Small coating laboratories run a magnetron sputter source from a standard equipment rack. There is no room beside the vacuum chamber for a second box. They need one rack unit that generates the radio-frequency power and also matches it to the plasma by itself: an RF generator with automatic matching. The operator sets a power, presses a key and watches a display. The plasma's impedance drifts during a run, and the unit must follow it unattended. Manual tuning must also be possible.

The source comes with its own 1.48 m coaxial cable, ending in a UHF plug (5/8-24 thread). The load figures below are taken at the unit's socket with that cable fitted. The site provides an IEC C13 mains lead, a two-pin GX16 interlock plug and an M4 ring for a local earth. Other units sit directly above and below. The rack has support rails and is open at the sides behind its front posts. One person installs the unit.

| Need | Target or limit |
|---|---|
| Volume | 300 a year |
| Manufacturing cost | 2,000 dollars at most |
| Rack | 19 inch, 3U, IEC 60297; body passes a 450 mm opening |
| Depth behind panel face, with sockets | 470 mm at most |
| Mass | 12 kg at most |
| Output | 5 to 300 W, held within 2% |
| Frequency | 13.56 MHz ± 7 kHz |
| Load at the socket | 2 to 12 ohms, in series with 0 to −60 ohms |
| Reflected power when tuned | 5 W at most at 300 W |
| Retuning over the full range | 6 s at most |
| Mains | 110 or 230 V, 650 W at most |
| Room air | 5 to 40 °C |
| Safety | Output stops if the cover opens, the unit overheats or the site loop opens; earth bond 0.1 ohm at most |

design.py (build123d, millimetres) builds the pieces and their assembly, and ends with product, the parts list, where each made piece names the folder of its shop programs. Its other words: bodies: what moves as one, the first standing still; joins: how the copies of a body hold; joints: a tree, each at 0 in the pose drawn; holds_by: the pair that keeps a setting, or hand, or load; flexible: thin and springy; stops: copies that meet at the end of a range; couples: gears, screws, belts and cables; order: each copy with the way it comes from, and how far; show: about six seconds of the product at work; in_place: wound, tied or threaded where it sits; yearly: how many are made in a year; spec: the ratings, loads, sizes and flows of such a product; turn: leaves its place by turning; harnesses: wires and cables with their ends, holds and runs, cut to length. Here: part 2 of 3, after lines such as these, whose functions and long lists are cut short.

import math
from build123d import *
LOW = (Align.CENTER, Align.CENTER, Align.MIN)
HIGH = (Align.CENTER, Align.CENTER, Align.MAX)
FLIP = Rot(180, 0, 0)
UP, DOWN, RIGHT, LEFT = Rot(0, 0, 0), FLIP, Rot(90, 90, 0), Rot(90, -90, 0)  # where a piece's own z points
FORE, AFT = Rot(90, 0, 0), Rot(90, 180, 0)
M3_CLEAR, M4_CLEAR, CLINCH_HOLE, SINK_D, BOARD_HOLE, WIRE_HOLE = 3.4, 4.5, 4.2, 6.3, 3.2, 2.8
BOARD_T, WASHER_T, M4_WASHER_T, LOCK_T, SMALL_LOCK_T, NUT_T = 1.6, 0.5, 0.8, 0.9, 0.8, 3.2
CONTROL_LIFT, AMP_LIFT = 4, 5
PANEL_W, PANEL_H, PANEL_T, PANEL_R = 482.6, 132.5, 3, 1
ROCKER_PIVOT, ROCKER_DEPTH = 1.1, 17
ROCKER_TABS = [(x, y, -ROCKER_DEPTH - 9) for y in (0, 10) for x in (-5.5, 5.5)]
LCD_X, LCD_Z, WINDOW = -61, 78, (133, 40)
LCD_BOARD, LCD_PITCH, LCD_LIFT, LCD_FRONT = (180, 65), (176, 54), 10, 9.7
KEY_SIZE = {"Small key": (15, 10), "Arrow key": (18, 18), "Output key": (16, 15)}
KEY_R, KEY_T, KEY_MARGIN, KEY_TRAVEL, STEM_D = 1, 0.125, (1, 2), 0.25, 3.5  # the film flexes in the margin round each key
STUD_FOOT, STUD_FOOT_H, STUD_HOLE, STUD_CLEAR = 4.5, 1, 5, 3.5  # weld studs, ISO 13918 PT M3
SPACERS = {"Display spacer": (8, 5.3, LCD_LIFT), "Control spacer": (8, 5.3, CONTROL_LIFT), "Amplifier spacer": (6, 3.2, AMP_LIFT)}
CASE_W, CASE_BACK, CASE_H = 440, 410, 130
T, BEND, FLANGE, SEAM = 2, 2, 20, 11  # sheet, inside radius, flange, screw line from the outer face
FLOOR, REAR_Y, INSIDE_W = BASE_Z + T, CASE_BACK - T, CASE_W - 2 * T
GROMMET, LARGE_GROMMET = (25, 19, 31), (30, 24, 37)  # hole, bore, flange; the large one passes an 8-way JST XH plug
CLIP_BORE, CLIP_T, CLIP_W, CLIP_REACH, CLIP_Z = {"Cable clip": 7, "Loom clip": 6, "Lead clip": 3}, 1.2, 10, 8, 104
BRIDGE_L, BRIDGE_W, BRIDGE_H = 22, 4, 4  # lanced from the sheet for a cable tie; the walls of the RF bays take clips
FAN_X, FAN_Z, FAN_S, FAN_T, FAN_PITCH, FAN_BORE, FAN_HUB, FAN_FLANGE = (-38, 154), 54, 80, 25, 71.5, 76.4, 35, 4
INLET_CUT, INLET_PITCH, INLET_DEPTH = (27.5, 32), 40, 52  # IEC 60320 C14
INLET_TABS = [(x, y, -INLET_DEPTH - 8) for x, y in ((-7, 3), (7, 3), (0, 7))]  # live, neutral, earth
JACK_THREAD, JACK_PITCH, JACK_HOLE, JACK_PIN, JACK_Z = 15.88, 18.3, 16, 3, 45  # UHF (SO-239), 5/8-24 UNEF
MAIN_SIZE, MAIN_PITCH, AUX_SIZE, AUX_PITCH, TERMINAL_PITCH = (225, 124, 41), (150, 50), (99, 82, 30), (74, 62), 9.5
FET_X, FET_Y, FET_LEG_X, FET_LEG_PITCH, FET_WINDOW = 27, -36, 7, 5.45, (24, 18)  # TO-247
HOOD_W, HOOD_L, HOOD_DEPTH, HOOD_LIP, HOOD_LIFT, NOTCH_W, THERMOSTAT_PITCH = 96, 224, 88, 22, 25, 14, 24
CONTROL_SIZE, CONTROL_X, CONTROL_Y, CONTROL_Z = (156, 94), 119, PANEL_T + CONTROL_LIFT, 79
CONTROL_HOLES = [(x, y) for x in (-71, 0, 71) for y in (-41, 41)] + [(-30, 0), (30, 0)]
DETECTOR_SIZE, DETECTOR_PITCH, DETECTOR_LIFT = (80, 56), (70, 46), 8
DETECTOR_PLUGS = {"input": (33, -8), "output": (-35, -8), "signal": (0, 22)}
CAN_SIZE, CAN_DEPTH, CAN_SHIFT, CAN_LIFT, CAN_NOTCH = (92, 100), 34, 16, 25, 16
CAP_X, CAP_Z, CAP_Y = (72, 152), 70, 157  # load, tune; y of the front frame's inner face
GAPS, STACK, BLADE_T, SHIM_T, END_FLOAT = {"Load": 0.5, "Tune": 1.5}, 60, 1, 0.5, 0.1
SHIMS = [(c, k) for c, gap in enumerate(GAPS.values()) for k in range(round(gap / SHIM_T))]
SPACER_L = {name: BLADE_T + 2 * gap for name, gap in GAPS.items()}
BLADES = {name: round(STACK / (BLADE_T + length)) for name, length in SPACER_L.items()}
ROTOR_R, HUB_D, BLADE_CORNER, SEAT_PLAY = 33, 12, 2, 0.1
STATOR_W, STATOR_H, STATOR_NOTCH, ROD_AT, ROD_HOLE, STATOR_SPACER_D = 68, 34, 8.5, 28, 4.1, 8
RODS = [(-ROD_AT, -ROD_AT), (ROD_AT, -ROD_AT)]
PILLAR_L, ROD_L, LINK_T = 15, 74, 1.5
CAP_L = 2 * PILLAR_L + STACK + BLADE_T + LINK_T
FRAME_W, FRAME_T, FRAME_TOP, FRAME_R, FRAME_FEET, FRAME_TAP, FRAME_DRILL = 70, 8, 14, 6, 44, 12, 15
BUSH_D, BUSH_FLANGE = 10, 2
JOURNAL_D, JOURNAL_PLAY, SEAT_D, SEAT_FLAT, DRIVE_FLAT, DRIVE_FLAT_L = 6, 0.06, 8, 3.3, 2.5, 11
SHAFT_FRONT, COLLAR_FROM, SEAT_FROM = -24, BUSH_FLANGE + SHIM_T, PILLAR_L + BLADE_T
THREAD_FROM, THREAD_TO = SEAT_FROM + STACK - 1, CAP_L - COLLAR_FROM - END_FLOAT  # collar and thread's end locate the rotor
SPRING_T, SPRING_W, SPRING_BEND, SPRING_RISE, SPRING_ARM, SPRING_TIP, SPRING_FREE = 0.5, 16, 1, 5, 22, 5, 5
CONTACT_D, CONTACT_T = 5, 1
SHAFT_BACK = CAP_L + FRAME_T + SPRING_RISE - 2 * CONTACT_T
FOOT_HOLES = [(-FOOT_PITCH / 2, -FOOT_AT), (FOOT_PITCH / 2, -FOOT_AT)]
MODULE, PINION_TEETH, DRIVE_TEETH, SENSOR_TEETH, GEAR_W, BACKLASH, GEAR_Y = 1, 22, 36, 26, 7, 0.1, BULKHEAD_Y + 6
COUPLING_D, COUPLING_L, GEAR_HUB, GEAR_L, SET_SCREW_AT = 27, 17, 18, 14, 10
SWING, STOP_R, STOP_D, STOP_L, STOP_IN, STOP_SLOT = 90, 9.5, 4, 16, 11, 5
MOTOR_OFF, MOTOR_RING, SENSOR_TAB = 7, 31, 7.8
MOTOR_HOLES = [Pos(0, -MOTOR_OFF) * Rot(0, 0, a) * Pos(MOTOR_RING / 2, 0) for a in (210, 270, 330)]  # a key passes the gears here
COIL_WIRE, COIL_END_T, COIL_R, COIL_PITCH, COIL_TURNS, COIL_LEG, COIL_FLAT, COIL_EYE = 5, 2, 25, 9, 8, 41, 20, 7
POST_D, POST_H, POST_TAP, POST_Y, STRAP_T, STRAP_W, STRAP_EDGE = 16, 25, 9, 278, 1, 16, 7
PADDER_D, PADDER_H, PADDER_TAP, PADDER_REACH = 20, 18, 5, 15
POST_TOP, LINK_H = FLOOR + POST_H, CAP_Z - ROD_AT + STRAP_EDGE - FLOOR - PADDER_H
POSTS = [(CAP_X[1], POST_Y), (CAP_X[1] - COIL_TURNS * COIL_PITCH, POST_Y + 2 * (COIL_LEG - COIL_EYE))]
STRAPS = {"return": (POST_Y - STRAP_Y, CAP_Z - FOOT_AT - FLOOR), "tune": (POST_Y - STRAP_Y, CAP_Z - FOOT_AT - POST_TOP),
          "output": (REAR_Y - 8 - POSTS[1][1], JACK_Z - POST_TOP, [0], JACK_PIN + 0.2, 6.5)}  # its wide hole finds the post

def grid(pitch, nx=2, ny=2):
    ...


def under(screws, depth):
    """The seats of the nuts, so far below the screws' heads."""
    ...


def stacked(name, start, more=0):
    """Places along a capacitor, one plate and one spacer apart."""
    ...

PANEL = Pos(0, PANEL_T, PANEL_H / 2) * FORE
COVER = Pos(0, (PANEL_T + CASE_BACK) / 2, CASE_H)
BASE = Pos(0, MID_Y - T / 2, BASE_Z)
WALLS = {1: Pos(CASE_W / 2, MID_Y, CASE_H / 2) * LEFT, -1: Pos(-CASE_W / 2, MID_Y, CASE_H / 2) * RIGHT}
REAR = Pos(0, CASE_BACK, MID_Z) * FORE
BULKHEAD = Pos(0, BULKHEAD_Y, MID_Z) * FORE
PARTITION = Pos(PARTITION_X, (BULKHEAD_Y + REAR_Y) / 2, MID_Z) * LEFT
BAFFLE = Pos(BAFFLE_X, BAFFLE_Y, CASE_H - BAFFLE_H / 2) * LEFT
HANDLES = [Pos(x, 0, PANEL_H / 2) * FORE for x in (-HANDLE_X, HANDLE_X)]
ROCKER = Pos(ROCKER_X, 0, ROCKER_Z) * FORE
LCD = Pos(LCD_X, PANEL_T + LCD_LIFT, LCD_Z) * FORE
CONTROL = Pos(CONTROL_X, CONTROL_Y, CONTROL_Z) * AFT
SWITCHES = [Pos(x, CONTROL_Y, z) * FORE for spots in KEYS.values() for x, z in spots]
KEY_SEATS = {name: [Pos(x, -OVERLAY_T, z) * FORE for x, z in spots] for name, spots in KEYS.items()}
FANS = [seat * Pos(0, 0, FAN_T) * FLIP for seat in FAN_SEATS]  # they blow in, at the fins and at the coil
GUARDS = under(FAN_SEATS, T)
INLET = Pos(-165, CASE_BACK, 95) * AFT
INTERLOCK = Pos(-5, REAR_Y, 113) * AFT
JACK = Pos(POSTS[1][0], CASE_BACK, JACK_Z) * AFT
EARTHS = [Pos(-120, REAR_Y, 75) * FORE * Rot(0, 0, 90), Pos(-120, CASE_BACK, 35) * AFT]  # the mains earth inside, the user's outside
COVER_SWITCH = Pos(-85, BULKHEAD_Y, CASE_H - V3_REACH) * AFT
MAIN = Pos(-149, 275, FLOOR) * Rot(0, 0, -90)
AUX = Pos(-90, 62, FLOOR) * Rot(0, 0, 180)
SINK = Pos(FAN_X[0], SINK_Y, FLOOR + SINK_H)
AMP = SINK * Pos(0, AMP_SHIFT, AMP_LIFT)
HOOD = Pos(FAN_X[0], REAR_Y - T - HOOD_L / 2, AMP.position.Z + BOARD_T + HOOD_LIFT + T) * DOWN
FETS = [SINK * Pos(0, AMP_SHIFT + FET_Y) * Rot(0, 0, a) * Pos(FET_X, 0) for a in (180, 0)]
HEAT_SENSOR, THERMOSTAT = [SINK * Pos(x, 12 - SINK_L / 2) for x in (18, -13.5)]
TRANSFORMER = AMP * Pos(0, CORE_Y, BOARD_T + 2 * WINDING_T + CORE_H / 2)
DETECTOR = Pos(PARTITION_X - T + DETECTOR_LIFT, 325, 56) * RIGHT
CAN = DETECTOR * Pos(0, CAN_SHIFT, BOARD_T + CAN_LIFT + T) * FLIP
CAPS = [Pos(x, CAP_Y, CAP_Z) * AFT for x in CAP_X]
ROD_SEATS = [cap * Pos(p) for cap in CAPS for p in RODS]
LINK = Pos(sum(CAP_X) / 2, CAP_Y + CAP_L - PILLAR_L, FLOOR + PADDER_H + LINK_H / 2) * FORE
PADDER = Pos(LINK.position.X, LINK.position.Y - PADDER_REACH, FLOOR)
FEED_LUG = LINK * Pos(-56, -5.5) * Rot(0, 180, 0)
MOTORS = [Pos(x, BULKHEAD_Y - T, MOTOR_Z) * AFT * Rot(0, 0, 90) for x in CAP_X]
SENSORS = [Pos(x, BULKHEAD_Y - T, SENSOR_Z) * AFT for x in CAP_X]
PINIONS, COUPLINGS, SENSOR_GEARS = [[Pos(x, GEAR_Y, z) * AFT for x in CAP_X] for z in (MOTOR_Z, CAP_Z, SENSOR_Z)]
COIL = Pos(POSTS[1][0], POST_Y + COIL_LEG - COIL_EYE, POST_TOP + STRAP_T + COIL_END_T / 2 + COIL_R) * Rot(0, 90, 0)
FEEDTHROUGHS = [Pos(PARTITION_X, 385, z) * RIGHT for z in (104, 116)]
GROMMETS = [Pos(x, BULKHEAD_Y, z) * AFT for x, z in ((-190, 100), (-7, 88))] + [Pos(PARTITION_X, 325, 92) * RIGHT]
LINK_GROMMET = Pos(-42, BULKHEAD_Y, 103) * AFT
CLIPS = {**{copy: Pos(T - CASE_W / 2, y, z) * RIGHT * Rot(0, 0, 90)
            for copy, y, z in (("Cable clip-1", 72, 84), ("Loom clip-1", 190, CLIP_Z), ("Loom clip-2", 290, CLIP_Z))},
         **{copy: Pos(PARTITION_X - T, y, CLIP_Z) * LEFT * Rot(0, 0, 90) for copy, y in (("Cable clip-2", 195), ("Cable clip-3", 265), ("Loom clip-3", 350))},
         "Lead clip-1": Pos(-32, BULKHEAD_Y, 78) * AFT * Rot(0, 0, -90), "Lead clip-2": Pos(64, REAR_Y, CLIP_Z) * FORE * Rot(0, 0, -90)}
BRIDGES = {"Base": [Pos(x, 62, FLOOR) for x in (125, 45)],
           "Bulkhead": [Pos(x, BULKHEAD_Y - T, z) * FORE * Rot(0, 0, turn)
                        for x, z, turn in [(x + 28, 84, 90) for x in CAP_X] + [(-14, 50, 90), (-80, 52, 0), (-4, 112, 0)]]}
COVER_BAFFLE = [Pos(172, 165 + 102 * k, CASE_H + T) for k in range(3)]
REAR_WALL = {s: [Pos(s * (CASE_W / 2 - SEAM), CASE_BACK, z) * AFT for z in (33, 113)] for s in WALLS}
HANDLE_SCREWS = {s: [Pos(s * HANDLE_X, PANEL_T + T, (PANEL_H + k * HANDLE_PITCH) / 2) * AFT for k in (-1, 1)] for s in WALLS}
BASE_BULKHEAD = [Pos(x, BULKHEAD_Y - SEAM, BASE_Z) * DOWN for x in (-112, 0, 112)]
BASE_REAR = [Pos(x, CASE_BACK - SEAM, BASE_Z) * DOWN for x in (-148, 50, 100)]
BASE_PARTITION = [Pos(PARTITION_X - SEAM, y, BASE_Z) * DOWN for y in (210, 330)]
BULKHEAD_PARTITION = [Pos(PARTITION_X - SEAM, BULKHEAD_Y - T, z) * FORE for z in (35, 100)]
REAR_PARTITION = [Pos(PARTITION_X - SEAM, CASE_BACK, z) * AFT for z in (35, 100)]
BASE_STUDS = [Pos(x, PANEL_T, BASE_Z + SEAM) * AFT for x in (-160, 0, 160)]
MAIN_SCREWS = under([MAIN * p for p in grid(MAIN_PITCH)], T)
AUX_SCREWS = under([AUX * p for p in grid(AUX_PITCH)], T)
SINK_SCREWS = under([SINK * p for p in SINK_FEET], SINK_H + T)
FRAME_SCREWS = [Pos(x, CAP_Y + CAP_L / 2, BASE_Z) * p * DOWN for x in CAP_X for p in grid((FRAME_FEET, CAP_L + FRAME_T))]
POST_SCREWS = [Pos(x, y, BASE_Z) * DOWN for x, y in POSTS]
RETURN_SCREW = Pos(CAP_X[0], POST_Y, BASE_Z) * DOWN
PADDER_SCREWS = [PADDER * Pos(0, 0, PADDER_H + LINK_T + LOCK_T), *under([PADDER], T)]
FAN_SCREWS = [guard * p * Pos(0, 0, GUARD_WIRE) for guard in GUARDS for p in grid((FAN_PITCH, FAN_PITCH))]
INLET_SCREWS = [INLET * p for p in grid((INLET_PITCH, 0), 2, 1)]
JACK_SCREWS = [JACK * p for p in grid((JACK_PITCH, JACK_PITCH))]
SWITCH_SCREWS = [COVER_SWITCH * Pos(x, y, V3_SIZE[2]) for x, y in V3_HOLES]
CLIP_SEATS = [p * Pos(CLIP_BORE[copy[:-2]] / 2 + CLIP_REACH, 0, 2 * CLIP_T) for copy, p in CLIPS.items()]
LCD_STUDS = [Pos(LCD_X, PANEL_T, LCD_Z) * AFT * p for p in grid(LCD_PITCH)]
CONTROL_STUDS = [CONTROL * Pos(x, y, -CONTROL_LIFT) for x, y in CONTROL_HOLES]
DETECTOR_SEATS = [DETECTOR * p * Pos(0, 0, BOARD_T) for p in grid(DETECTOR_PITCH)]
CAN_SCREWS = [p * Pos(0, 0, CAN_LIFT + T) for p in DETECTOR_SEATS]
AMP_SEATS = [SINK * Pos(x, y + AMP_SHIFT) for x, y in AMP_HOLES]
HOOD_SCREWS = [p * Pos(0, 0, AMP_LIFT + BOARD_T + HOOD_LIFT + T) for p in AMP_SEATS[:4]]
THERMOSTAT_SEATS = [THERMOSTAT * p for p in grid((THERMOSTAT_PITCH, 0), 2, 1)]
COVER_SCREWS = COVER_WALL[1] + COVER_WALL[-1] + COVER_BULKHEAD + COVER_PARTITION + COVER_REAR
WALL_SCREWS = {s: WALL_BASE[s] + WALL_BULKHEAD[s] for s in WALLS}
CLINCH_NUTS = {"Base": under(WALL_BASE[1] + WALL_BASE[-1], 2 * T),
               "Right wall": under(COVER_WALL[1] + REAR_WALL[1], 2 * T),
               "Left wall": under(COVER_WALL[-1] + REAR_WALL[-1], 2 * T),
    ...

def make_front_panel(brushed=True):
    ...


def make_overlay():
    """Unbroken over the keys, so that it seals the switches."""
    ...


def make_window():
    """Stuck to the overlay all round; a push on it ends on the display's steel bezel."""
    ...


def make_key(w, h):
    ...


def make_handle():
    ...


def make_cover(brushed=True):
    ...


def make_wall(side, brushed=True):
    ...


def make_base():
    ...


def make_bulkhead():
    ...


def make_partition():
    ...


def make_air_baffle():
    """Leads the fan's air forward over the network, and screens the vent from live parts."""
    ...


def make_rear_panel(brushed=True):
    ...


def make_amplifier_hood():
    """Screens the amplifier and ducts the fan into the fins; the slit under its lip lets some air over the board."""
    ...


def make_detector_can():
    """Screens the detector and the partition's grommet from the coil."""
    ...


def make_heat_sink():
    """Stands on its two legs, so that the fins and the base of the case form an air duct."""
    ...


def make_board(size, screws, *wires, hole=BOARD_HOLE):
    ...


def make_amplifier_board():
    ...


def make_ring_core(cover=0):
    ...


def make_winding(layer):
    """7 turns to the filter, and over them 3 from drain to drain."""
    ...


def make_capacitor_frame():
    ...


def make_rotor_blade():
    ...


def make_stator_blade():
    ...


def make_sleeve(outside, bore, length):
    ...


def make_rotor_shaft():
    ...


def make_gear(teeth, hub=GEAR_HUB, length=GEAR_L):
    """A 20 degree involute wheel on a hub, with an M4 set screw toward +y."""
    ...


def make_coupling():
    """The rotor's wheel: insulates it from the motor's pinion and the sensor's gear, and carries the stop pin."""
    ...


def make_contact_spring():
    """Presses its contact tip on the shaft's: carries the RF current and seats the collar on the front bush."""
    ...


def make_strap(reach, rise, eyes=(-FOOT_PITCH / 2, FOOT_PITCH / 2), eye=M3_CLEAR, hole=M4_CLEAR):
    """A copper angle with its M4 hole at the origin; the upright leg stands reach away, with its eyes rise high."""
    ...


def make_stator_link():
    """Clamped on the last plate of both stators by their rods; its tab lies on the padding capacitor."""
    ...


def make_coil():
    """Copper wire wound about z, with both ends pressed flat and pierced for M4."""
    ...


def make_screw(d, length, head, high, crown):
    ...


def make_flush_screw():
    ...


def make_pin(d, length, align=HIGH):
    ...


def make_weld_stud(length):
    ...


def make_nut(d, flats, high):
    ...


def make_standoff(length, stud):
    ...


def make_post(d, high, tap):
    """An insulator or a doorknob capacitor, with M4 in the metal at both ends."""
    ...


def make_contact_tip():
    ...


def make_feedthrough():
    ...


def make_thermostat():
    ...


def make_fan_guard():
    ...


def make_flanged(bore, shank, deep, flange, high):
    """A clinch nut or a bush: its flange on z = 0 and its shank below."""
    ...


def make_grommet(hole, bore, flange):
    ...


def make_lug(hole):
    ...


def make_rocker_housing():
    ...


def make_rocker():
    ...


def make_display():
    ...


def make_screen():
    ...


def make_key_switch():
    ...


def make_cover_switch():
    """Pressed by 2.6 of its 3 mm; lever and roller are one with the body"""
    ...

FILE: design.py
def make_cable_clip(bore):
    with BuildPart() as clip:
        with BuildSketch(Plane.XZ):
            Rectangle(bore / 2 + CLIP_REACH + CLIP_W / 2, 2 * CLIP_T, align=Align.MIN)
            with Locations((0, bore / 2 + CLIP_T)):
                Circle(bore / 2 + CLIP_T)
                Circle(bore / 2, mode=Mode.SUBTRACT)
        extrude(amount=CLIP_W / 2, both=True)
        with Locations((bore / 2 + CLIP_REACH, 0)):
            Hole(2.2)
    return clip.part


def terminal(size, k):
    """The top of a supply's terminal screw: live, neutral, earth, the minus and the plus poles, then the control inputs."""
    return size[0] / 2 - 8.5, 3 - size[1] / 2 + (k + 0.5) * TERMINAL_PITCH, size[2] - 10.5


def make_supply(size, pitch, thread, poles):
    l, w, h = size
    with BuildPart() as supply:
        Box(l, w, h, align=LOW)
        with Locations((l / 2, 0, h)):
            Box(34, w, 26, mode=Mode.SUBTRACT)
        with Locations([terminal(size, k) for k in range(poles)]):
            Cylinder(3.3, 2.5, align=HIGH)
        with Locations([terminal(size, k - 0.5) for k in range(poles + 1)]):
            Box(17, 1.5, 10)
        with Locations((-8.5, 0, h)), GridLocations(12, 0, l // 16, 1):
            Box(4, w - 24, 2, mode=Mode.SUBTRACT)  # vents
        with Locations(grid(pitch)):
            Cylinder(thread / 2, 5, align=LOW, mode=Mode.SUBTRACT)
    return supply.part


def make_fan_frame():
    with BuildPart() as frame:
        with BuildSketch(Plane.XY, Plane.XY.offset(FAN_T - FAN_FLANGE)):
            RectangleRounded(FAN_S, FAN_S, 3.5)
        extrude(amount=FAN_FLANGE)
        Cylinder(FAN_S / 2 - 0.2, FAN_T, align=LOW)
        Hole(FAN_BORE / 2)
        Cylinder(FAN_HUB / 2, 3, align=LOW)
        with PolarLocations(0, 2, angular_range=180):
            Box(FAN_BORE + 1, 4, 3, align=LOW)
        with GridLocations(FAN_PITCH, FAN_PITCH, 2, 2):
            Hole(2.15)
    return frame.part


def make_fan_rotor():
    with BuildPart() as rotor:
        with Locations((0, 0, 14)):
            Cylinder(FAN_HUB / 2, 21.2)
            with PolarLocations(24, 7):
                Box(22, 22, 1.2, rotation=(55, 0, 0))
    return rotor.part


def make_motor():
    with BuildPart() as motor:
        with Locations((0, -MOTOR_OFF)):
            Cylinder(18.5, 26.5, align=HIGH)
            Cylinder(17.25, 57.3, align=HIGH)
        Cylinder(6, 6, align=LOW)
        Hole(JOURNAL_D / 2 + 0.03, 6)
        with Locations(MOTOR_HOLES):
            Hole(1.5, 3.5)
        with Locations(MOTOR_TABS):
            Box(0.5, 3, 6, align=LOW)
    return motor.part


def make_d_shaft(start, end, flat, flat_l):
    with BuildPart() as shaft:
        with Locations((0, 0, end)):
            Cylinder(JOURNAL_D / 2, end - start, align=HIGH)
        with Locations((0, flat, end)):
            Box(JOURNAL_D, JOURNAL_D, flat_l, align=(Align.CENTER, Align.MIN, Align.MAX), mode=Mode.SUBTRACT)
    return shaft.part


def make_potentiometer():
    with BuildPart() as body:
        Cylinder(8.25, 8.5, align=HIGH)
        Cylinder(3.5, 7, align=LOW)
        with Locations(SENSOR_LUGS):
            Box(12, 12, 1.4, align=(Align.CENTER, Align.MAX, Align.CENTER))
        with Locations((SENSOR_TAB, 0, 0.5)):
            Box(0.8, 2.4, 2)
        with Locations((0, 0, -1.5)):
            Cylinder(JOURNAL_D / 2 + 0.06, 9, align=LOW, mode=Mode.SUBTRACT)
    return body.part


def make_mains_inlet():
    with BuildPart() as inlet:
        with BuildSketch():
            RectangleRounded(31, 36, 2)
            SlotCenterToCenter(INLET_PITCH, 10)
        extrude(amount=3)
        Box(INLET_CUT[0] - 0.4, INLET_CUT[1] - 0.4, INLET_DEPTH, align=HIGH)
        with BuildSketch(Plane((0, 5, 3))):
            Polygon((-12.3, -8.3), (12.3, -8.3), (12.3, 3.3), (7.3, 8.3), (-7.3, 8.3), (-12.3, 3.3), align=None)
        extrude(amount=-16.5, mode=Mode.SUBTRACT)
        with Locations(INLET_TABS):
            Box(0.8, 6.3, 8, align=LOW)
            with Locations((0, 0, INLET_DEPTH - 6)):
                Box(2, 4, 15.5, align=LOW)
        with Locations((0, -10.2, 3)):
            Box(24, 8, 1, mode=Mode.SUBTRACT)  # fuse drawer
        with Locations((0, 0, 3)), GridLocations(INLET_PITCH, 0, 2, 1):
            CounterSinkHole(M3_CLEAR / 2, SINK_D / 2, 3, 90)
    return inlet.part


def make_rf_socket():
    with BuildPart() as jack:
        with BuildSketch():
            RectangleRounded(25.4, 25.4, 3)
        extrude(amount=2)
        with GridLocations(JACK_PITCH, JACK_PITCH, 2, 2):
            Hole(BOARD_HOLE / 2)
        Cylinder(JACK_THREAD / 2, 16, align=LOW)
        Cylinder(JACK_HOLE / 2 - 0.2, 3, align=HIGH)
        Cylinder(JACK_PIN / 2, 13, align=HIGH)
        with Locations((0, 0, 16)):
            CounterBoreHole(2, 6, 1.5, 12)
    return jack.part


def make_interlock_socket():
    with BuildPart() as socket:
        with Locations((0, 0, -7.5)):
            Cylinder(8, 19, align=LOW)
        Cylinder(9.5, 2.5, align=HIGH)
        with Locations((0, 0, 11.5)):
            Hole(6.6, 10.5)
        with Locations(INTERLOCK_PINS):
            Cylinder(0.75, 21, align=LOW)
    return socket.part


def make_transistor():
    """TO-247 with the source on its tab; its legs are bent up into the board."""
    with BuildPart() as fet:
        with Locations((-4.3, 0)):
            Box(21, 16, FET_T, align=LOW)
        Hole(1.8)
        with Locations((FET_LEG_X - FET_X, 0, 2.2)), GridLocations(0, FET_LEG_PITCH, 1, 3):
            Box(6, 1.2, 0.6, align=(Align.MIN, Align.CENTER, Align.MIN))
            Cylinder(0.8, 5.5, align=LOW)
    return fet.part


# Where wires meet the bought parts
LUG_T, LUG_END, FET_T, STEM_FOOT = 0.8, (12, 0, 2), 5, 2.7
LCD_PLUG, SENSOR_LUGS, FAN_LEADS = (84, 0, -10), (0, 17.5, -3), [(x, -FAN_S / 2, 2) for x in (-1, 1)]
MOTOR_TABS = [(x, -MOTOR_OFF, -63.3) for x in (-11, 11)]
INTERLOCK_PINS, V3_TABS = [(x, 0, -12) for x in (-3.8, 3.8)], [(-9, -15.9, 5), (21.9, -1.5, 5)]
THERMOSTAT_TABS, FEEDTHROUGH_LEAD = [(x, 0, 20) for x in (-6, 6)], 13
EARTH_LUGS = [EARTHS[0] * Pos(0, 0, WASHER_T + k * (LUG_T + LOCK_T + NUT_T)) * Rot(0, 0, 90 * k) for k in (0, 1)]  # the inlet's has its own nut
AUX_LUG = EARTH_LUGS[1] * Pos(0, 0, LUG_T) * Rot(0, 0, 30)

if __name__ == "__main__":
    m3 = {n: make_screw(3, n, 5.6, 2.4, 1.2) for n in (4, 6, 8, 10, 12, 16)}
    m4 = {n: make_screw(4, n, 7.6, 2.2, 1.8) for n in (6, 10, 12, 16)}
    cap_screw, flush_screw = make_screw(4, 12, 7, 4, 0.4), make_flush_screw()
    m3_nut, m4_nut, rotor_nut, pillar = make_nut(3, 5.5, 2.4), make_nut(4, 7, NUT_T), make_nut(SEAT_D, 13, 6.8), make_nut(4, 7, PILLAR_L)
    clinch_nut, bush = make_flanged(3, CLINCH_HOLE, 0.9, 6.3, 1.5), make_flanged(JOURNAL_D, BUSH_D + 0.04, FRAME_T, 14, BUSH_FLANGE)
    standoff, washer, lock_washer = make_sleeve(CLINCH_HOLE, 3, DETECTOR_LIFT), make_sleeve(7, 3.2, WASHER_T), make_sleeve(7.6, 4.1, LOCK_T)
    spacer = {name: make_sleeve(*size) for name, size in SPACERS.items()}
    hood_standoff, can_standoff, feedthrough = make_standoff(HOOD_LIFT, 12), make_standoff(CAN_LIFT, 6), make_feedthrough()
    guard, fan_screw = make_fan_guard(), make_screw(5, 10, 8.5, 2.5, 1.5)
    earth_stud, toothed_washer = make_pin(4, 16, LOW), make_sleeve(8, 4.3, WASHER_T)
    stud = {n: make_weld_stud(n) for n in (10, 16)}
    rod, stop_pin, set_screw = make_pin(4, ROD_L), make_pin(STOP_D, STOP_L, LOW), make_pin(4, 8)
    key = {name: make_key(*size) for name, size in KEY_SIZE.items()}
    key_switch, stem = make_key_switch(), make_pin(STEM_D, CONTROL_Y - STEM_FOOT, LOW)
    handle, grommet, lug, transistor = make_handle(), make_grommet(*GROMMET), make_lug(4.3), make_transistor()
    fan_frame, fan_rotor, motor, potentiometer = make_fan_frame(), make_fan_rotor(), make_motor(), make_potentiometer()
    motor_shaft, sensor_shaft, sensor_nut = make_d_shaft(-5.9, 21, DRIVE_FLAT, 12), make_d_shaft(-1.4, 20, 1.5, 10), make_nut(7, 10, 2.5)
    frame, shaft, rotor_blade, stator_blade = make_capacitor_frame(), make_rotor_shaft(), make_rotor_blade(), make_stator_blade()
    rotor_spacer = {name: make_sleeve(HUB_D, SEAT_D + SEAT_PLAY, length) for name, length in SPACER_L.items()}
    stator_spacer = {name: make_sleeve(STATOR_SPACER_D, ROD_HOLE, length) for name, length in SPACER_L.items()}
    shim, small_lock_washer, m4_washer = make_sleeve(14, SEAT_D, SHIM_T), make_sleeve(6.2, 3.1, SMALL_LOCK_T), make_sleeve(9, 4.3, M4_WASHER_T)
    clip, motor_screw = {name: make_cable_clip(bore) for name, bore in CLIP_BORE.items()}, make_screw(3, 5, 5.5, 3, 0.3)
    pinion, coupling, sensor_gear = make_gear(PINION_TEETH), make_coupling(), make_gear(SENSOR_TEETH)
    spring, tip, thrust_shim = make_contact_spring(), make_contact_tip(), make_sleeve(HUB_D, JOURNAL_D, SHIM_T)
    post = make_post(POST_D, POST_H, POST_TAP)
    back, lugs, user_earth = CAP_L + FRAME_T, EARTH_LUGS + [FEED_LUG, AUX_LUG], EARTHS[1] * Pos(0, 0, WASHER_T + NUT_T)
    lug_seats = [p * Pos(0, 0, LUG_T) for p in (EARTH_LUGS[0], AUX_LUG, FEED_LUG)] + [user_earth * Pos(0, 0, 2 * M4_WASHER_T)]
    spring_seats = [cap * Pos(*p, back + SPRING_T + STRAP_T) for cap in CAPS for p in FOOT_HOLES]
    coil_seats, return_seat = [Pos(x, y, POST_TOP + STRAP_T + COIL_END_T) for x, y in POSTS], Pos(CAP_X[0], POST_Y, FLOOR + STRAP_T)
    assembly = Compound(children=[
        PANEL * make_front_panel(),  # Front panel-1
        PANEL * Pos(0, 0, PANEL_T) * make_overlay(),  # Overlay-1
        *[p * handle for p in HANDLES],  # Handle
        *[p * cap_screw for s in WALLS for p in HANDLE_SCREWS[s]],  # Handle screw
        ROCKER * make_rocker_housing(),  # Mains switch-1
        ROCKER * Pos(0, 0, ROCKER_PIVOT) * make_rocker(),  # Rocker-1
        LCD * make_display(),  # Display-1
        LCD * make_screen(),  # Screen-1
        Pos(LCD_X, 0, LCD_Z) * AFT * make_window(),  # Window-1
        *[p * stud[16] for p in LCD_STUDS],  # Display stud
        *[p * spacer["Display spacer"] for p in LCD_STUDS],  # Display spacer
        *[p * spacer["Control spacer"] for p in CONTROL_STUDS],  # Control spacer
        CONTROL * make_board(CONTROL_SIZE, CONTROL_HOLES, hole=STUD_CLEAR),  # Control board-1
        *[p * key_switch for p in SWITCHES],  # Key switch
        *[p * Pos(0, 0, STEM_FOOT) * stem for p in SWITCHES],  # Switch stem
        *[p * key["Small key"] for p in KEY_SEATS["Small key"]],  # Small key
        *[p * key["Arrow key"] for p in KEY_SEATS["Arrow key"]],  # Arrow key
        *[p * key["Output key"] for p in KEY_SEATS["Output key"]],  # Output key
        *[p * stud[10] for p in CONTROL_STUDS + BASE_STUDS],  # Panel stud
        *[p * Pos(0, 0, LCD_LIFT + BOARD_T) * m3_nut for p in LCD_STUDS],  # Panel nut
        *[p * Pos(0, 0, CONTROL_LIFT + BOARD_T) * m3_nut for p in CONTROL_STUDS],  # Panel nut
        *[p * Pos(0, 0, T + WASHER_T) * m3_nut for p in BASE_STUDS],  # Panel nut
        *[p * Pos(0, 0, T) * washer for p in BASE_STUDS],  # Panel washer

        BASE * make_base(),  # Base-1
        WALLS[1] * make_wall(1),  # Right wall-1
        WALLS[-1] * make_wall(-1),  # Left wall-1
        COVER * make_cover(),  # Cover-1
        REAR * make_rear_panel(),  # Rear panel-1
        BULKHEAD * make_bulkhead(),  # Bulkhead-1
        PARTITION * make_partition(),  # Partition-1
        BAFFLE * make_air_baffle(),  # Air baffle-1
        *[p * clinch_nut for seats in CLINCH_NUTS.values() for p in seats],  # Clinch nut
        *[p * flush_screw for p in COVER_BAFFLE + COVER_SCREWS],  # Cover screw
        *[p * flush_screw for s in WALLS for p in WALL_SCREWS[s]],  # Wall screw
        *[p * m3[8] for p in BASE_BULKHEAD + BASE_PARTITION + BULKHEAD_PARTITION + BASE_REAR + REAR_PARTITION + REAR_WALL[1] + REAR_WALL[-1]],  # Case screw
        *[p * grommet for p in GROMMETS],  # Grommet
        LINK_GROMMET * make_grommet(*LARGE_GROMMET),  # Large grommet-1
        *[p * clip["Cable clip"] for copy, p in CLIPS.items() if "Cable" in copy],  # Cable clip
        *[p * clip["Loom clip"] for copy, p in CLIPS.items() if "Loom" in copy],  # Loom clip
        *[p * clip["Lead clip"] for copy, p in CLIPS.items() if "Lead" in copy],  # Lead clip
        *[p * m4_washer for p in CLIP_SEATS],  # Clip washer
        *[p * m4[10] for p in under(CLIP_SEATS, 2 * CLIP_T + T)],  # Clip screw
        *[p * Pos(0, 0, M4_WASHER_T) * m4_nut for p in CLIP_SEATS],  # Clip nut
        *[p * feedthrough for p in FEEDTHROUGHS],  # Feedthrough capacitor
        *[p * m4_nut for p in under(FEEDTHROUGHS, T)],  # Feedthrough nut
        COVER_SWITCH * make_cover_switch(),  # Cover switch-1
        *[p * m3[16] for p in SWITCH_SCREWS],  # Switch screw

        *[p * fan_frame for p in FANS],  # Fan
        *[p * fan_rotor for p in FANS],  # Fan rotor
        *[p * guard for p in GUARDS],  # Fan guard
        *[p * fan_screw for p in FAN_SCREWS],  # Fan screw
        INLET * make_mains_inlet(),  # Mains inlet-1
        *[p * Pos(0, 0, 3) * flush_screw for p in INLET_SCREWS],  # Inlet screw
        JACK * make_rf_socket(),  # RF socket-1
        *[p * Pos(0, 0, 2) * m3[6] for p in JACK_SCREWS],  # Socket screw
        INTERLOCK * make_interlock_socket(),  # Interlock socket-1
        INTERLOCK * Pos(0, 0, T) * make_nut(16, 18, 2),  # Interlock nut-1
        *[p * Pos(0, 0, -T) * earth_stud for p in EARTHS],  # Earth stud
        *[p * toothed_washer for p in EARTHS],  # Toothed washer
        *[p * lug for p in lugs],  # Ring terminal
        *[user_earth * Pos(0, 0, z) * m4_washer for z in (0, M4_WASHER_T)],  # Earth washer
        *[p * lock_washer for p in lug_seats],  # Lock washer
        *[lug_seats[k] * Pos(0, 0, LOCK_T) * m4_nut for k in (0, 1, 3)],  # Earth nut
        EARTHS[1] * Pos(0, 0, WASHER_T) * m4_nut,  # Earth nut-4

        MAIN * make_supply(MAIN_SIZE, MAIN_PITCH, 4, 12),  # Main supply-1
        *[p * m4[6] for p in MAIN_SCREWS],  # Main supply screw
        AUX * make_supply(AUX_SIZE, AUX_PITCH, 3, 5),  # Auxiliary supply-1
        *[p * m3[4] for p in AUX_SCREWS],  # Auxiliary supply screw
        SINK * make_heat_sink(),  # Heat sink-1
        *[p * m3[8] for p in SINK_SCREWS],  # Sink screw
        *[p * Pos(0, 0, LUG_T) * m3[8] for p in [HEAT_SENSOR] + THERMOSTAT_SEATS],  # Sink screw
        THERMOSTAT * make_thermostat(),  # Thermostat-1
        HEAT_SENSOR * make_lug(3.2),  # Heat sensor-1
        *[p * transistor for p in FETS],  # Transistor
        *[p * spacer["Amplifier spacer"] for p in AMP_SEATS],  # Amplifier spacer
        AMP * make_amplifier_board(),  # Amplifier board-1
        *[p * Pos(0, 0, FET_T) * m3[12] for p in FETS],  # Amplifier screw
        *[p * Pos(0, 0, AMP_LIFT + BOARD_T) * m3[12] for p in AMP_SEATS[4:]],  # Amplifier screw
        *[p * Pos(0, 0, AMP_LIFT + BOARD_T) * hood_standoff for p in AMP_SEATS[:4]],  # Hood standoff
        HOOD * make_amplifier_hood(),  # Amplifier hood-1
        *[p * m3[6] for p in HOOD_SCREWS],  # Hood screw
        TRANSFORMER * make_ring_core(),  # Ferrite ring-1
        TRANSFORMER * make_winding(0),  # Output winding-1
        TRANSFORMER * Rot(0, 0, 180) * make_winding(1),  # Primary winding-1
        DETECTOR * make_board(DETECTOR_SIZE, grid(DETECTOR_PITCH), DETECTOR_PLUGS["output"]),  # Detector board-1
        *[p * Pos(0, 0, -DETECTOR_LIFT - BOARD_T) * standoff for p in DETECTOR_SEATS],  # Detector standoff
        *[p * can_standoff for p in DETECTOR_SEATS],  # Can standoff
        CAN * make_detector_can(),  # Detector can-1
        *[p * m3[6] for p in CAN_SCREWS],  # Detector screw

        *[cap * Pos(0, 0, z) * frame for cap in CAPS for z in (-FRAME_T, CAP_L)],  # Capacitor frame
        *[cap * p * bush for cap in CAPS for p in (UP, Pos(0, 0, CAP_L) * DOWN)],  # Bush
        *[p * m4[12] for p in FRAME_SCREWS],  # Frame screw
        *[cap * shaft for cap in CAPS],  # Rotor shaft
        *[CAPS[c] * Pos(0, 0, SEAT_FROM + k * SHIM_T) * shim for c, k in SHIMS],  # Rotor shim
        *[cap * Pos(0, 0, z) * thrust_shim for z in (BUSH_FLANGE, THREAD_TO) for cap in CAPS],  # Thrust shim
        *[p * rotor_blade for name, gap in GAPS.items() for p in stacked(name, SEAT_FROM + gap)],  # Rotor plate
        *[p * rotor_spacer["Load"] for p in stacked("Load", SEAT_FROM + GAPS["Load"] + BLADE_T)],  # Load rotor spacer
        *[p * rotor_spacer["Tune"] for p in stacked("Tune", SEAT_FROM + GAPS["Tune"] + BLADE_T)],  # Tune rotor spacer
        *[cap * Pos(0, 0, SEAT_FROM + gap + STACK) * rotor_nut for cap, gap in zip(CAPS, GAPS.values())],  # Rotor nut
        *[p * stator_blade for name in GAPS for p in stacked(name, PILLAR_L, 1)],  # Stator plate
        *[p * Pos(at) * stator_spacer["Load"] for at in RODS for p in stacked("Load", SEAT_FROM)],  # Load stator spacer
        *[p * Pos(at) * stator_spacer["Tune"] for at in RODS for p in stacked("Tune", SEAT_FROM)],  # Tune stator spacer
        *[p * Pos(0, 0, (CAP_L + ROD_L) / 2) * rod for p in ROD_SEATS],  # Stator rod
        *[p * Pos(0, 0, z) * pillar for z in (0, CAP_L - PILLAR_L) for p in ROD_SEATS],  # Stator pillar
        *[p * m4[16] for p in under(ROD_SEATS, FRAME_T)],  # Pillar screw
        *[p * Pos(0, 0, back) * m4[16] for p in ROD_SEATS],  # Pillar screw
        *[cap * Pos(0, 0, SHAFT_BACK + z) * tip for z in (0, CONTACT_T) for cap in CAPS],  # Contact tip
        *[cap * Pos(0, 0, back) * spring for cap in CAPS],  # Contact spring
        *[p * small_lock_washer for p in spring_seats],  # Small lock washer
        *[p * Pos(0, 0, SMALL_LOCK_T) * m3[10] for p in spring_seats],  # Spring screw

        *[p * motor for p in MOTORS],  # Motor
        *[p * Rot(0, 0, -90) * motor_shaft for p in MOTORS],  # Motor shaft
        *[m * p * Pos(0, 0, T) * motor_screw for m in MOTORS for p in MOTOR_HOLES],  # Motor screw
        *[p * pinion for p in PINIONS],  # Motor pinion
        *[p * coupling for p in COUPLINGS],  # Coupling
        *[p * Pos(0, -STOP_R, COUPLING_L - STOP_IN) * stop_pin for p in COUPLINGS],  # Stop pin
        *[p * potentiometer for p in SENSORS],  # Potentiometer
        *[p * sensor_shaft for p in SENSORS],  # Potentiometer shaft
        *[p * Pos(0, 0, T) * sensor_nut for p in SENSORS],  # Potentiometer nut
        *[p * sensor_gear for p in SENSOR_GEARS],  # Sensor gear
        *[p * Pos(0, DRIVE_FLAT + 8, SET_SCREW_AT) * AFT * set_screw for p in PINIONS + COUPLINGS],  # Set screw
        *[p * Pos(0, 1.5 + 8, SET_SCREW_AT) * AFT * set_screw for p in SENSOR_GEARS],  # Set screw

        LINK * make_stator_link(),  # Stator link-1
        FEED_LUG * Pos(0, 0, -LINK_T) * FLIP * m4[10],  # Feed screw-1
        lug_seats[2] * Pos(0, 0, LOCK_T) * m4_nut,  # Feed nut-1
        PADDER * make_post(PADDER_D, PADDER_H, PADDER_TAP),  # Padding capacitor-1

        *[p * m4[6] for p in PADDER_SCREWS],  # Padder screw
        *[p * lock_washer for p in [PADDER_SCREWS[0] * Pos(0, 0, -LOCK_T), return_seat] + coil_seats],  # Lock washer
        Pos(CAP_X[0], POST_Y, FLOOR) * make_strap(*STRAPS["return"]),  # Return strap-1
        Pos(*POSTS[0], POST_TOP) * make_strap(*STRAPS["tune"]),  # Tune strap-1
        Pos(*POSTS[1], POST_TOP) * Rot(0, 0, 180) * make_strap(*STRAPS["output"]),  # Output strap-1
        *[Pos(x, y, FLOOR) * post for x, y in POSTS],  # Coil post
        COIL * make_coil(),  # Coil-1
        *[p * m4[10] for p in POST_SCREWS],  # Post screw
        *[p * Pos(0, 0, LOCK_T) * m4[12] for p in coil_seats],  # Coil screw
        RETURN_SCREW * m4[10],  # Return screw-1
        return_seat * Pos(0, 0, LOCK_T) * m4_nut,  # Return nut-1
    ])


def n(name, first, last=None):
    return [f"{name}-{k}" for k in range(first, (last or first) + 1)]


def made(folder, material, finish, **more):
    return {"folder": folder, "material": material, "finish": finish, **more}


def unit(name, material, finish, grams, *threads):
    return {"bought": name, "material": material, "finish": finish, "grams": grams, "threads": list(threads)}


def thread(d, pitch, start, end, at=Pos(), male=False):
    x, y, _ = at.position
    return {"male": male, "d": d, "pitch": pitch, "from": [x, y, start], "to": [x, y, end]}


def put(copies, way, travel=20):
    return {"put": [copies] if isinstance(copies, str) else copies, "from": way, "travel": travel}


def drive(name, places, first=1, travel=16):
    """Fasteners go in along their own axes, those of one direction in one step."""
    ways = {}
    for k, place in enumerate(places, first):
        ways.setdefault(tuple(round(c) for c in place.z_axis.direction), []).append(f"{name}-{k}")
    return [put(copies, way, travel) for way, copies in ways.items()]


def clinched(sheet):
    first = 1 + sum(len(seats) for seats in list(CLINCH_NUTS.values())[:list(CLINCH_NUTS).index(sheet)])
    return [{"put": [f"{sheet}-1"]}, *drive("Clinch nut", CLINCH_NUTS[sheet], first, 4)]


TOP, BELOW, FRONT, BEHIND, EAST, WEST = (0, 0, 1), (0, 0, -1), (0, -1, 0), (0, 1, 0), (1, 0, 0), (-1, 0, 0)


def plates(piece, c, more=0):
    first = 1 + c * (BLADES["Load"] + more)
    return n(piece, first, first + list(BLADES.values())[c] + more - 1)


def rotor_copies(c):
    stack = [copy for k, plate in enumerate(plates("Rotor plate", c), 1) for copy in (plate, f"{list(GAPS)[c]} rotor spacer-{k}")]
    shims = [f"Rotor shim-{k}" for k, (cap, _) in enumerate(SHIMS, 1) if cap == c]
    return [f"Rotor shaft-{c + 1}", f"Contact tip-{c + 1}", *shims, *stack, f"Rotor nut-{c + 1}", f"Thrust shim-{c + 3}", f"Thrust shim-{c + 1}"]


def capacitor_groups(c):
    shaft, *stack, shim = rotor_copies(c)
    return [
        {"group": f"rotor {c}", "steps": [{"put": [shaft]}, *[put(copy, BEHIND, 90) for copy in stack], put(shim, FRONT, 30)]},
        {"group": f"front frame {c}", "steps": [{"put": [f"Capacitor frame-{2 * c + 1}"]}, put(f"Bush-{2 * c + 1}", BEHIND)]},
        {"group": f"rear frame {c}", "steps": [{"put": [f"Capacitor frame-{2 * c + 2}"]}, put(f"Bush-{2 * c + 2}", FRONT)]},
        {"group": f"contact {c}", "steps": [{"put": [f"Contact spring-{c + 1}"]}, put(f"Contact tip-{c + 3}", FRONT)]},
        {"group": f"wheel {c}", "steps": [{"put": [f"Coupling-{c + 1}"]}, put(f"Stop pin-{c + 1}", BEHIND)]}]


def capacitor_steps(c):
    """Built on the link. The front thrust shim is chosen to centre the rotor's plates, the rear one to leave the end float."""
    def pair(name, before=0):
        return n(name, before + 2 * c + 1, before + 2 * c + 2)

    last, *stator = plates("Stator plate", c, 1)[::-1]
    spacers = n(f"{list(GAPS)[c]} stator spacer", 1, 2 * len(stator))[::-1]
    return [
        put(pair("Stator pillar", 4), BEHIND), put(pair("Stator rod"), FRONT), put(last, FRONT, 70),
        *[put(copies, FRONT, 70) for k, plate in enumerate(stator) for copies in (spacers[k::len(stator)], plate)],
        put(pair("Stator pillar"), FRONT), put(f"@rotor {c}", TOP, 80),
        put(f"@front frame {c}", FRONT, 30), put(pair("Pillar screw"), FRONT), put(f"@rear frame {c}", BEHIND), put(pair("Pillar screw", 4), BEHIND),
        put(f"@contact {c}", BEHIND), put(("Return strap-1", "Tune strap-1")[c], BEHIND), put(pair("Small lock washer"), BEHIND),
        put(pair("Spring screw"), BEHIND), put(f"@wheel {c}", FRONT), put(f"Set screw-{c + 3}", TOP)]


def lowered(copies, way, travel=22):
    """Down into the case, then sideways into place."""
    return {"put": copies, "path": [Vector(way) * travel, (0, 0, CASE_H)]}


def clip_steps(first, last, way, travel=22):
    """The clips go onto their screws with the bundle in them."""
    screws, washers, nuts = [n(f"Clip {piece}", first, last) for piece in ("screw", "washer", "nut")]
    return [lowered(screws, -Vector(way), 30), *[lowered(copies, way, travel) for copies in (list(CLIPS)[first - 1:last], washers, nuts)]]


def at(place, point):
    """A point of a unit, in the case."""
    return tuple((place * Pos(point)).position)


def plug(board, ref, **more):
    return {"board": f"{board} board-1", "ref": ref, **more}


def tags(copy, by, out, points, **more):
    """Single wire ends on a unit, numbered from 1."""
    return {"on": copy, "by": by, "at": sum(map(Vector, points), Vector()) / len(points), "out": out, "pins": dict(enumerate(points, 1)), **more}


def tabs(copy, by, out, place, points, **more):
    return tags(copy, by, out, [at(place, p) for p in points], **more)


def poles(supply, by, *numbers):
    """Crimp terminals under the heads of a supply's screws."""
    place, size = {"Main": (MAIN, MAIN_SIZE), "Auxiliary": (AUX, AUX_SIZE)}[supply]
    return tabs(f"{supply} supply-1", by, place.x_axis.direction, place * Pos(0, 0, -2.5), [terminal(size, k) for k in numbers], row=TOP)


def ring(k, stud, lug):
    return {"on": stud, "drawn": f"Ring terminal-{k}", "by": "ring M4", "at": at(lug, LUG_END), "out": lug.x_axis.direction, "row": lug.z_axis.direction}


def feedthroughs(side, out):
    return tags("Feedthrough capacitor-1", "solder", out, [at(p, (0, 0, side * (FEEDTHROUGH_LEAD - 1))) for p in FEEDTHROUGHS])


def inline(name, mate, side=1):
    by, point, out, after = INLINE[name]
    return {"by": by, "at": point, "out": Vector(out) * side, "mates": mate, "after": after}


def clipped(copy):
    return {"by": copy, "at": at(CLIPS[copy], (0, 0, CLIP_BORE[copy[:-2]] / 2 + CLIP_T)), "along": CLIPS[copy].y_axis.direction, "after": copy}


def tied(sheet, k, d):
    """A bundle d across on a bridge; its cover keeps the wires off the lanced edges."""
    place = BRIDGES[sheet][k]
    return {"tie": f"{sheet}-1", "at": at(place, (0, 0, BRIDGE_H + d / 2)), "along": place.x_axis.direction}


def run(cover, *via):
    return {"via": via, "cover": cover}


def cores(start, end, size, amps, colours):
    """Wires from pin to like pin, given as net and colour."""
    return [[net, f"{start}.{k}", f"{end}.{k}", f"{size} {colour}", amps] for k, (net, colour) in enumerate(colours.items(), 1)]


# Wiring. Mains runs along the left wall and low voltage along the partition, each through its own grommet
AXES = ("load", "tune")
HOOD_ON, FRONT_ON = "Hood screw-1", "Handle screw-3"
INLINE = {"fan 1": ("JST SM 2", (-12, 378, 106), EAST, HOOD_ON), "fan 2": ("JST SM 2", (98, 400, CLIP_Z), WEST, "Lead clip-2"),
          "socket": ("Micro-Fit 2", (-10, 366, 119), EAST, HOOD_ON)}  # they part the rear panel from the loom
FAN_PAIR, SWITCHED = {"+12V": "red", "GND": "black"}, {"L_ON": "brown", "N_ON": "blue"}
ERRORS = {"+5V": "red", "GND": "black", "PHASE": "yellow", "MAGNITUDE": "white"}
HARNESSES = [
    {"name": "Earth lead", "after": "Ring terminal-1",
     "ends": {"inlet": tabs("Mains inlet-1", "spade 6.3", FRONT, INLET, INLET_TABS[2:]), "stud": ring(1, "Earth stud-1", EARTH_LUGS[0])},
     "runs": [["inlet", 130, (-155, 326, 112), (-135, 345, 112), (-121, 392, 106), "stud"]],
     "wires": [["PE", "inlet.1", "stud.1", "1.5 mm2 green-yellow"]]},
    # Behind the inlet's 6.3 A fuse. Receptacles are fully insulated; the rocker's switched pair each take two wires in a 2.5 mm2 crimp
    {"name": "Mains loom", "after": "Ring terminal-4",
     "ends": {"inlet": tabs("Mains inlet-1", "spade 6.3", FRONT, INLET, INLET_TABS[:2]),
              "main earth": ring(2, "Earth stud-1", EARTH_LUGS[1]), "aux earth": ring(4, "Earth stud-1", AUX_LUG),
              "line": tabs("Mains switch-1", "spade 6.3", BEHIND, ROCKER, ROCKER_TABS[2:], after=FRONT_ON),
              "load": tabs("Mains switch-1", "spade 6.3", BEHIND, ROCKER, ROCKER_TABS[:2], after=FRONT_ON, mm2=2.5),
              "main": poles("Main", "ring M4", 0, 1, 2), "aux": poles("Auxiliary", "ring M4", 0, 1, 2)},
     "holds": {"front": clipped("Cable clip-1"), "middle": clipped("Loom clip-1"), "rear": clipped("Loom clip-2"),
               "earths": {"at": (-155, 396, 68), "along": WEST},
               "to main": {"at": (-198, 146, 100), "along": (-1, 3, 0)}, "to aux": {"at": (-199, 108, 96), "along": (2, 5, 1)}},
     "runs": [run("sleeve", "inlet", 75, "rear", 102, "middle", 48, "to main", 40, "to aux"), ["to aux", 42, "front"],
              ["main earth", 26, "earths"], ["aux earth", 27, "earths"], run("sleeve", "earths", 145, (-200, 365, 80), "rear"),
              run("sleeve", "to main", 80, (-194, 140, 60), "main"), run("sleeve", "to aux", 105, (-175, 90, 45), "aux"),
              ["front", 55, "line"], ["front", 58, "load"]],
     "wires": [*cores("inlet", "line", "1 mm2", 5.5, {"L": "brown", "N": "blue"}),
               *cores("load", "main", "1 mm2", 5, SWITCHED), *cores("load", "aux", "1 mm2", 0.5, SWITCHED),
               *[["PE", f"{end} earth.1", f"{end}.3", "1 mm2 green-yellow"] for end in ("main", "aux")]]},
    {"name": "Drain supply", "after": HOOD_ON,
     "ends": {"supply": poles("Main", "ring M4", 6, 5), "amp": plug("Amplifier", "J1", out=WEST)},
     "runs": [run("twisted", "supply", 120, (-150, 138, 52), (-130, 160, 76), "amp")],
     "wires": cores("supply", "amp", "2.5 mm2 silicone", 14, {"VDD": "red", "GND": "black"})},
    {"name": "Supply control", "after": HOOD_ON,
     "ends": {"supply": poles("Main", "fork M4", 9, 10, 11), "amp": plug("Amplifier", "J3")},
     "runs": [run("twisted", "supply", 130, (-104, 145, 55), (-85, 158, 95), (-64, 170, 102), "amp")],
     "wires": cores("supply", "amp", "AWG22", 0.01, {"LEVEL": "yellow", "GND": "black", "SUPPLY_ON": "violet"})},
    # 12 V, fans, interlock loop and detector. The detector cable's screen joins its GND core at the control board's end
    {"name": "Control loom", "after": "Cable clip-2",
     "ends": {"12 V": plug("Control", "J1", after=FRONT_ON, keyed="red housing"),
              **{f"fan {k}": plug("Control", f"J{k + 1}", after=FRONT_ON, keyed="marker sleeve") for k in (1, 2)},
              "loop": plug("Control", "J10", after=FRONT_ON), "errors": plug("Control", "J8", after=FRONT_ON),
              "front strip": {"by": "strip", "at": (154, 36, 100), "along": BELOW}, "rear strip": {"by": "strip", "at": (40, 321, 96), "along": EAST},
              "detector": plug("Detector", "J1"), "aux": poles("Auxiliary", "fork M4", 4, 3),
              "common": tabs("Cover switch-1", "spade 4.8", BELOW, COVER_SWITCH, V3_TABS[:1]),
              "contact": tabs("Cover switch-1", "spade 4.8", WEST, COVER_SWITCH, V3_TABS[1:]),
              "thermostat": tabs("Thermostat-1", "flag 6.3", FRONT, THERMOSTAT, THERMOSTAT_TABS), "filter": feedthroughs(-1, FRONT),
              "fan plug": inline("fan 1", "Fan 1 lead.plug"), "socket plug": inline("socket", "Socket lead.plug")},
     "holds": {"right": tied("Base", 0, 5), "floor": tied("Base", 1, 8.5), "riser": tied("Bulkhead", 2, 8.5), "left": tied("Bulkhead", 3, 5),
               "front": clipped("Cable clip-2"), "middle": clipped("Cable clip-3"), "rear": clipped("Loom clip-3"), "switches": clipped("Lead clip-1"),
               "branch": {"at": (-1, 145, 97), "along": (1, 2, 0)}},
     "runs": [*[run("twisted", end, length, "floor") for end, length in (("12 V", 70), ("fan 1", 75), ("fan 2", 85), ("loop", 95))],
              ["errors", 30, "front strip"], run("spiral", "front strip", 115, (154, 48, 45), "right", 82, "floor"),
              run("spiral", "floor", 112, (-2, 80, 16), "riser", 68, GROMMETS[1].position, "branch", 60, "front", 71, "middle", 88, (20, 320, 110), "rear"),
              run("spiral", "riser", 80, (-40, 112, 46), "left", 140, (-106, 88, 48), (-126, 58, 46), (-156, 58, 36), "aux"),
              run("twisted", "branch", 44, "switches"), ["switches", 36, "thermostat"], ["thermostat", 44, (-68, 136, 76), "common"],
              ["switches", 130, (-80, 134, 70), (-124, 132, 98), "contact"],
              ["middle", 70, (16, 298, 98), "rear strip"], ["rear strip", 37, (57, 322, 87), "detector"],
              ["rear", 37, "filter"], *[run("twisted", "rear", 45, end) for end in ("fan plug", "socket plug")]],
     "wires": [*cores("aux", "12 V", "AWG22", 2, {"VIN": "red", "GND": "black"}),
               *cores("fan 1", "fan plug", "AWG22", 0.5, FAN_PAIR), *cores("fan 2", "filter", "AWG22", 0.5, FAN_PAIR),
               *[[net, start, end, "AWG22 orange", 0.1] for net, start, end in (
                   ("LOOP_OUT", "loop.1", "contact.1"), ("COVER_SHUT", "common.1", "thermostat.1"),
                   ("SINK_COOL", "thermostat.2", "socket plug.1"), ("LOOP_BACK", "socket plug.2", "loop.2"))],
               *cores("errors", "front strip", "AWG26", 0.01, ERRORS), *cores("detector", "rear strip", "AWG26", 0.01, ERRORS)],
     "cables": [{"kind": "4x0.14 screened cable", "d": 3.4, "from": "front strip", "to": "rear strip",
                 "cores": [[net, str(k), str(k), colour, 0.01] for k, (net, colour) in enumerate(ERRORS.items(), 1)]}]},
    {"name": "Socket lead", "after": "Interlock nut-1",
     "ends": {"socket": tabs("Interlock socket-1", "solder", FRONT, INTERLOCK, INTERLOCK_PINS), "plug": inline("socket", "Control loom.socket plug", -1)},
     "runs": [run("twisted", "socket", 55, (-18, 385, 116), (-32, 375, 119), "plug")],
     "wires": cores("socket", "plug", "AWG22", 0.1, {"SINK_COOL": "orange", "LOOP_BACK": "orange"})},
    {"name": "Fan 1 lead", "after": "Fan screw-1",
     "ends": {"fan": tabs("Fan-1", "lead", TOP, FANS[0], FAN_LEADS), "plug": inline("fan 1", "Control loom.fan plug", -1)},
     "runs": [run("twisted", "fan", 35, (-38, 383, 109), "plug")], "wires": cores("fan", "plug", "AWG24", 0.5, FAN_PAIR)},
    {"name": "Fan 2 lead", "after": "Fan screw-1",
     "ends": {"fan": tabs("Fan-2", "lead", TOP, FANS[1], FAN_LEADS), "plug": inline("fan 2", "Filter lead.plug", -1)},
     "runs": [run("twisted", "fan", 55, "plug")], "wires": cores("fan", "plug", "AWG24", 0.5, FAN_PAIR)},
    # The only low-voltage lead beside the coil, clipped up to the rear panel
    {"name": "Filter lead", "after": "Feedthrough nut-1",
     "ends": {"filter": feedthroughs(1, BEHIND), "plug": inline("fan 2", "Fan 2 lead.plug")}, "holds": {"clip": clipped("Lead clip-2")},
     "runs": [run("twisted", "filter", 34, "clip", 24, "plug")], "wires": cores("filter", "plug", "AWG22", 0.5, FAN_PAIR)},
    {"name": "Amplifier link", "after": FRONT_ON,
     "ends": {"control": plug("Control", "J9"), "amp": plug("Amplifier", "J2")}, "holds": {"tie": tied("Bulkhead", 4, 7)},
     "runs": [run("grey spiral", "control", 137, (62, 56, 117), (26, 106, 113), "tie", 125, (-28, 109, 109), LINK_GROMMET.position, (-36, 155, 108), "amp")],
     "wires": cores("control", "amp", "AWG24", 0.3, {"GND": "black", "SET": "yellow", "ENABLE": "orange", "FORWARD": "white", "REFLECTED": "grey",
                                                     "TEMPERATURE": "pink", "+12V": "red", "SUPPLY_ON": "violet"})},
    # A tie round each motor takes the strain off its solder tags
    *[{"name": f"{name.title()} motor lead", "after": "Motor screw-1",
       "ends": {"motor": tabs(f"Motor-{k + 1}", "solder", FRONT, MOTORS[k], MOTOR_TABS),
                "control": plug("Control", f"J{4 + k}", after=FRONT_ON, keyed="marker sleeve")},
       "holds": {"tie": {"tie": f"Motor-{k + 1}", "at": at(MOTORS[k], (-18.7, -MOTOR_OFF, -47)), "along": BEHIND}},
       "runs": [["motor", 40, "tie"], run("twisted", "tie", (135, 115)[k], (CAP_X[k] + 5, 88, 60), "control")],
       "wires": cores("motor", "control", "AWG24", 0.2, {f"{name.upper()}_A": "red", f"{name.upper()}_B": "black"})} for k, name in enumerate(AXES)],
    *[{"name": f"{name.title()} sensor lead", "after": "Potentiometer nut-1",
       "ends": {"sensor": tabs(f"Potentiometer-{k + 1}", "solder", TOP, SENSORS[k] * Pos(SENSOR_LUGS), [(x, 0, 0) for x in (-5, 0, 5)]),
                "control": plug("Control", f"J{6 + k}", after=FRONT_ON, keyed="marker sleeve")},
       "holds": {"tie": tied("Bulkhead", k, 5)},
       "runs": [run("grey spiral", "sensor", 45, "tie", (127, 121)[k], (CAP_X[k] + 32, 90, 108), "control")],
       "wires": cores("sensor", "control", "AWG24", 0.001, {"+5V": "red", f"{name.upper()}_AT": "white", "GND": "black"})} for k, name in enumerate(AXES)],
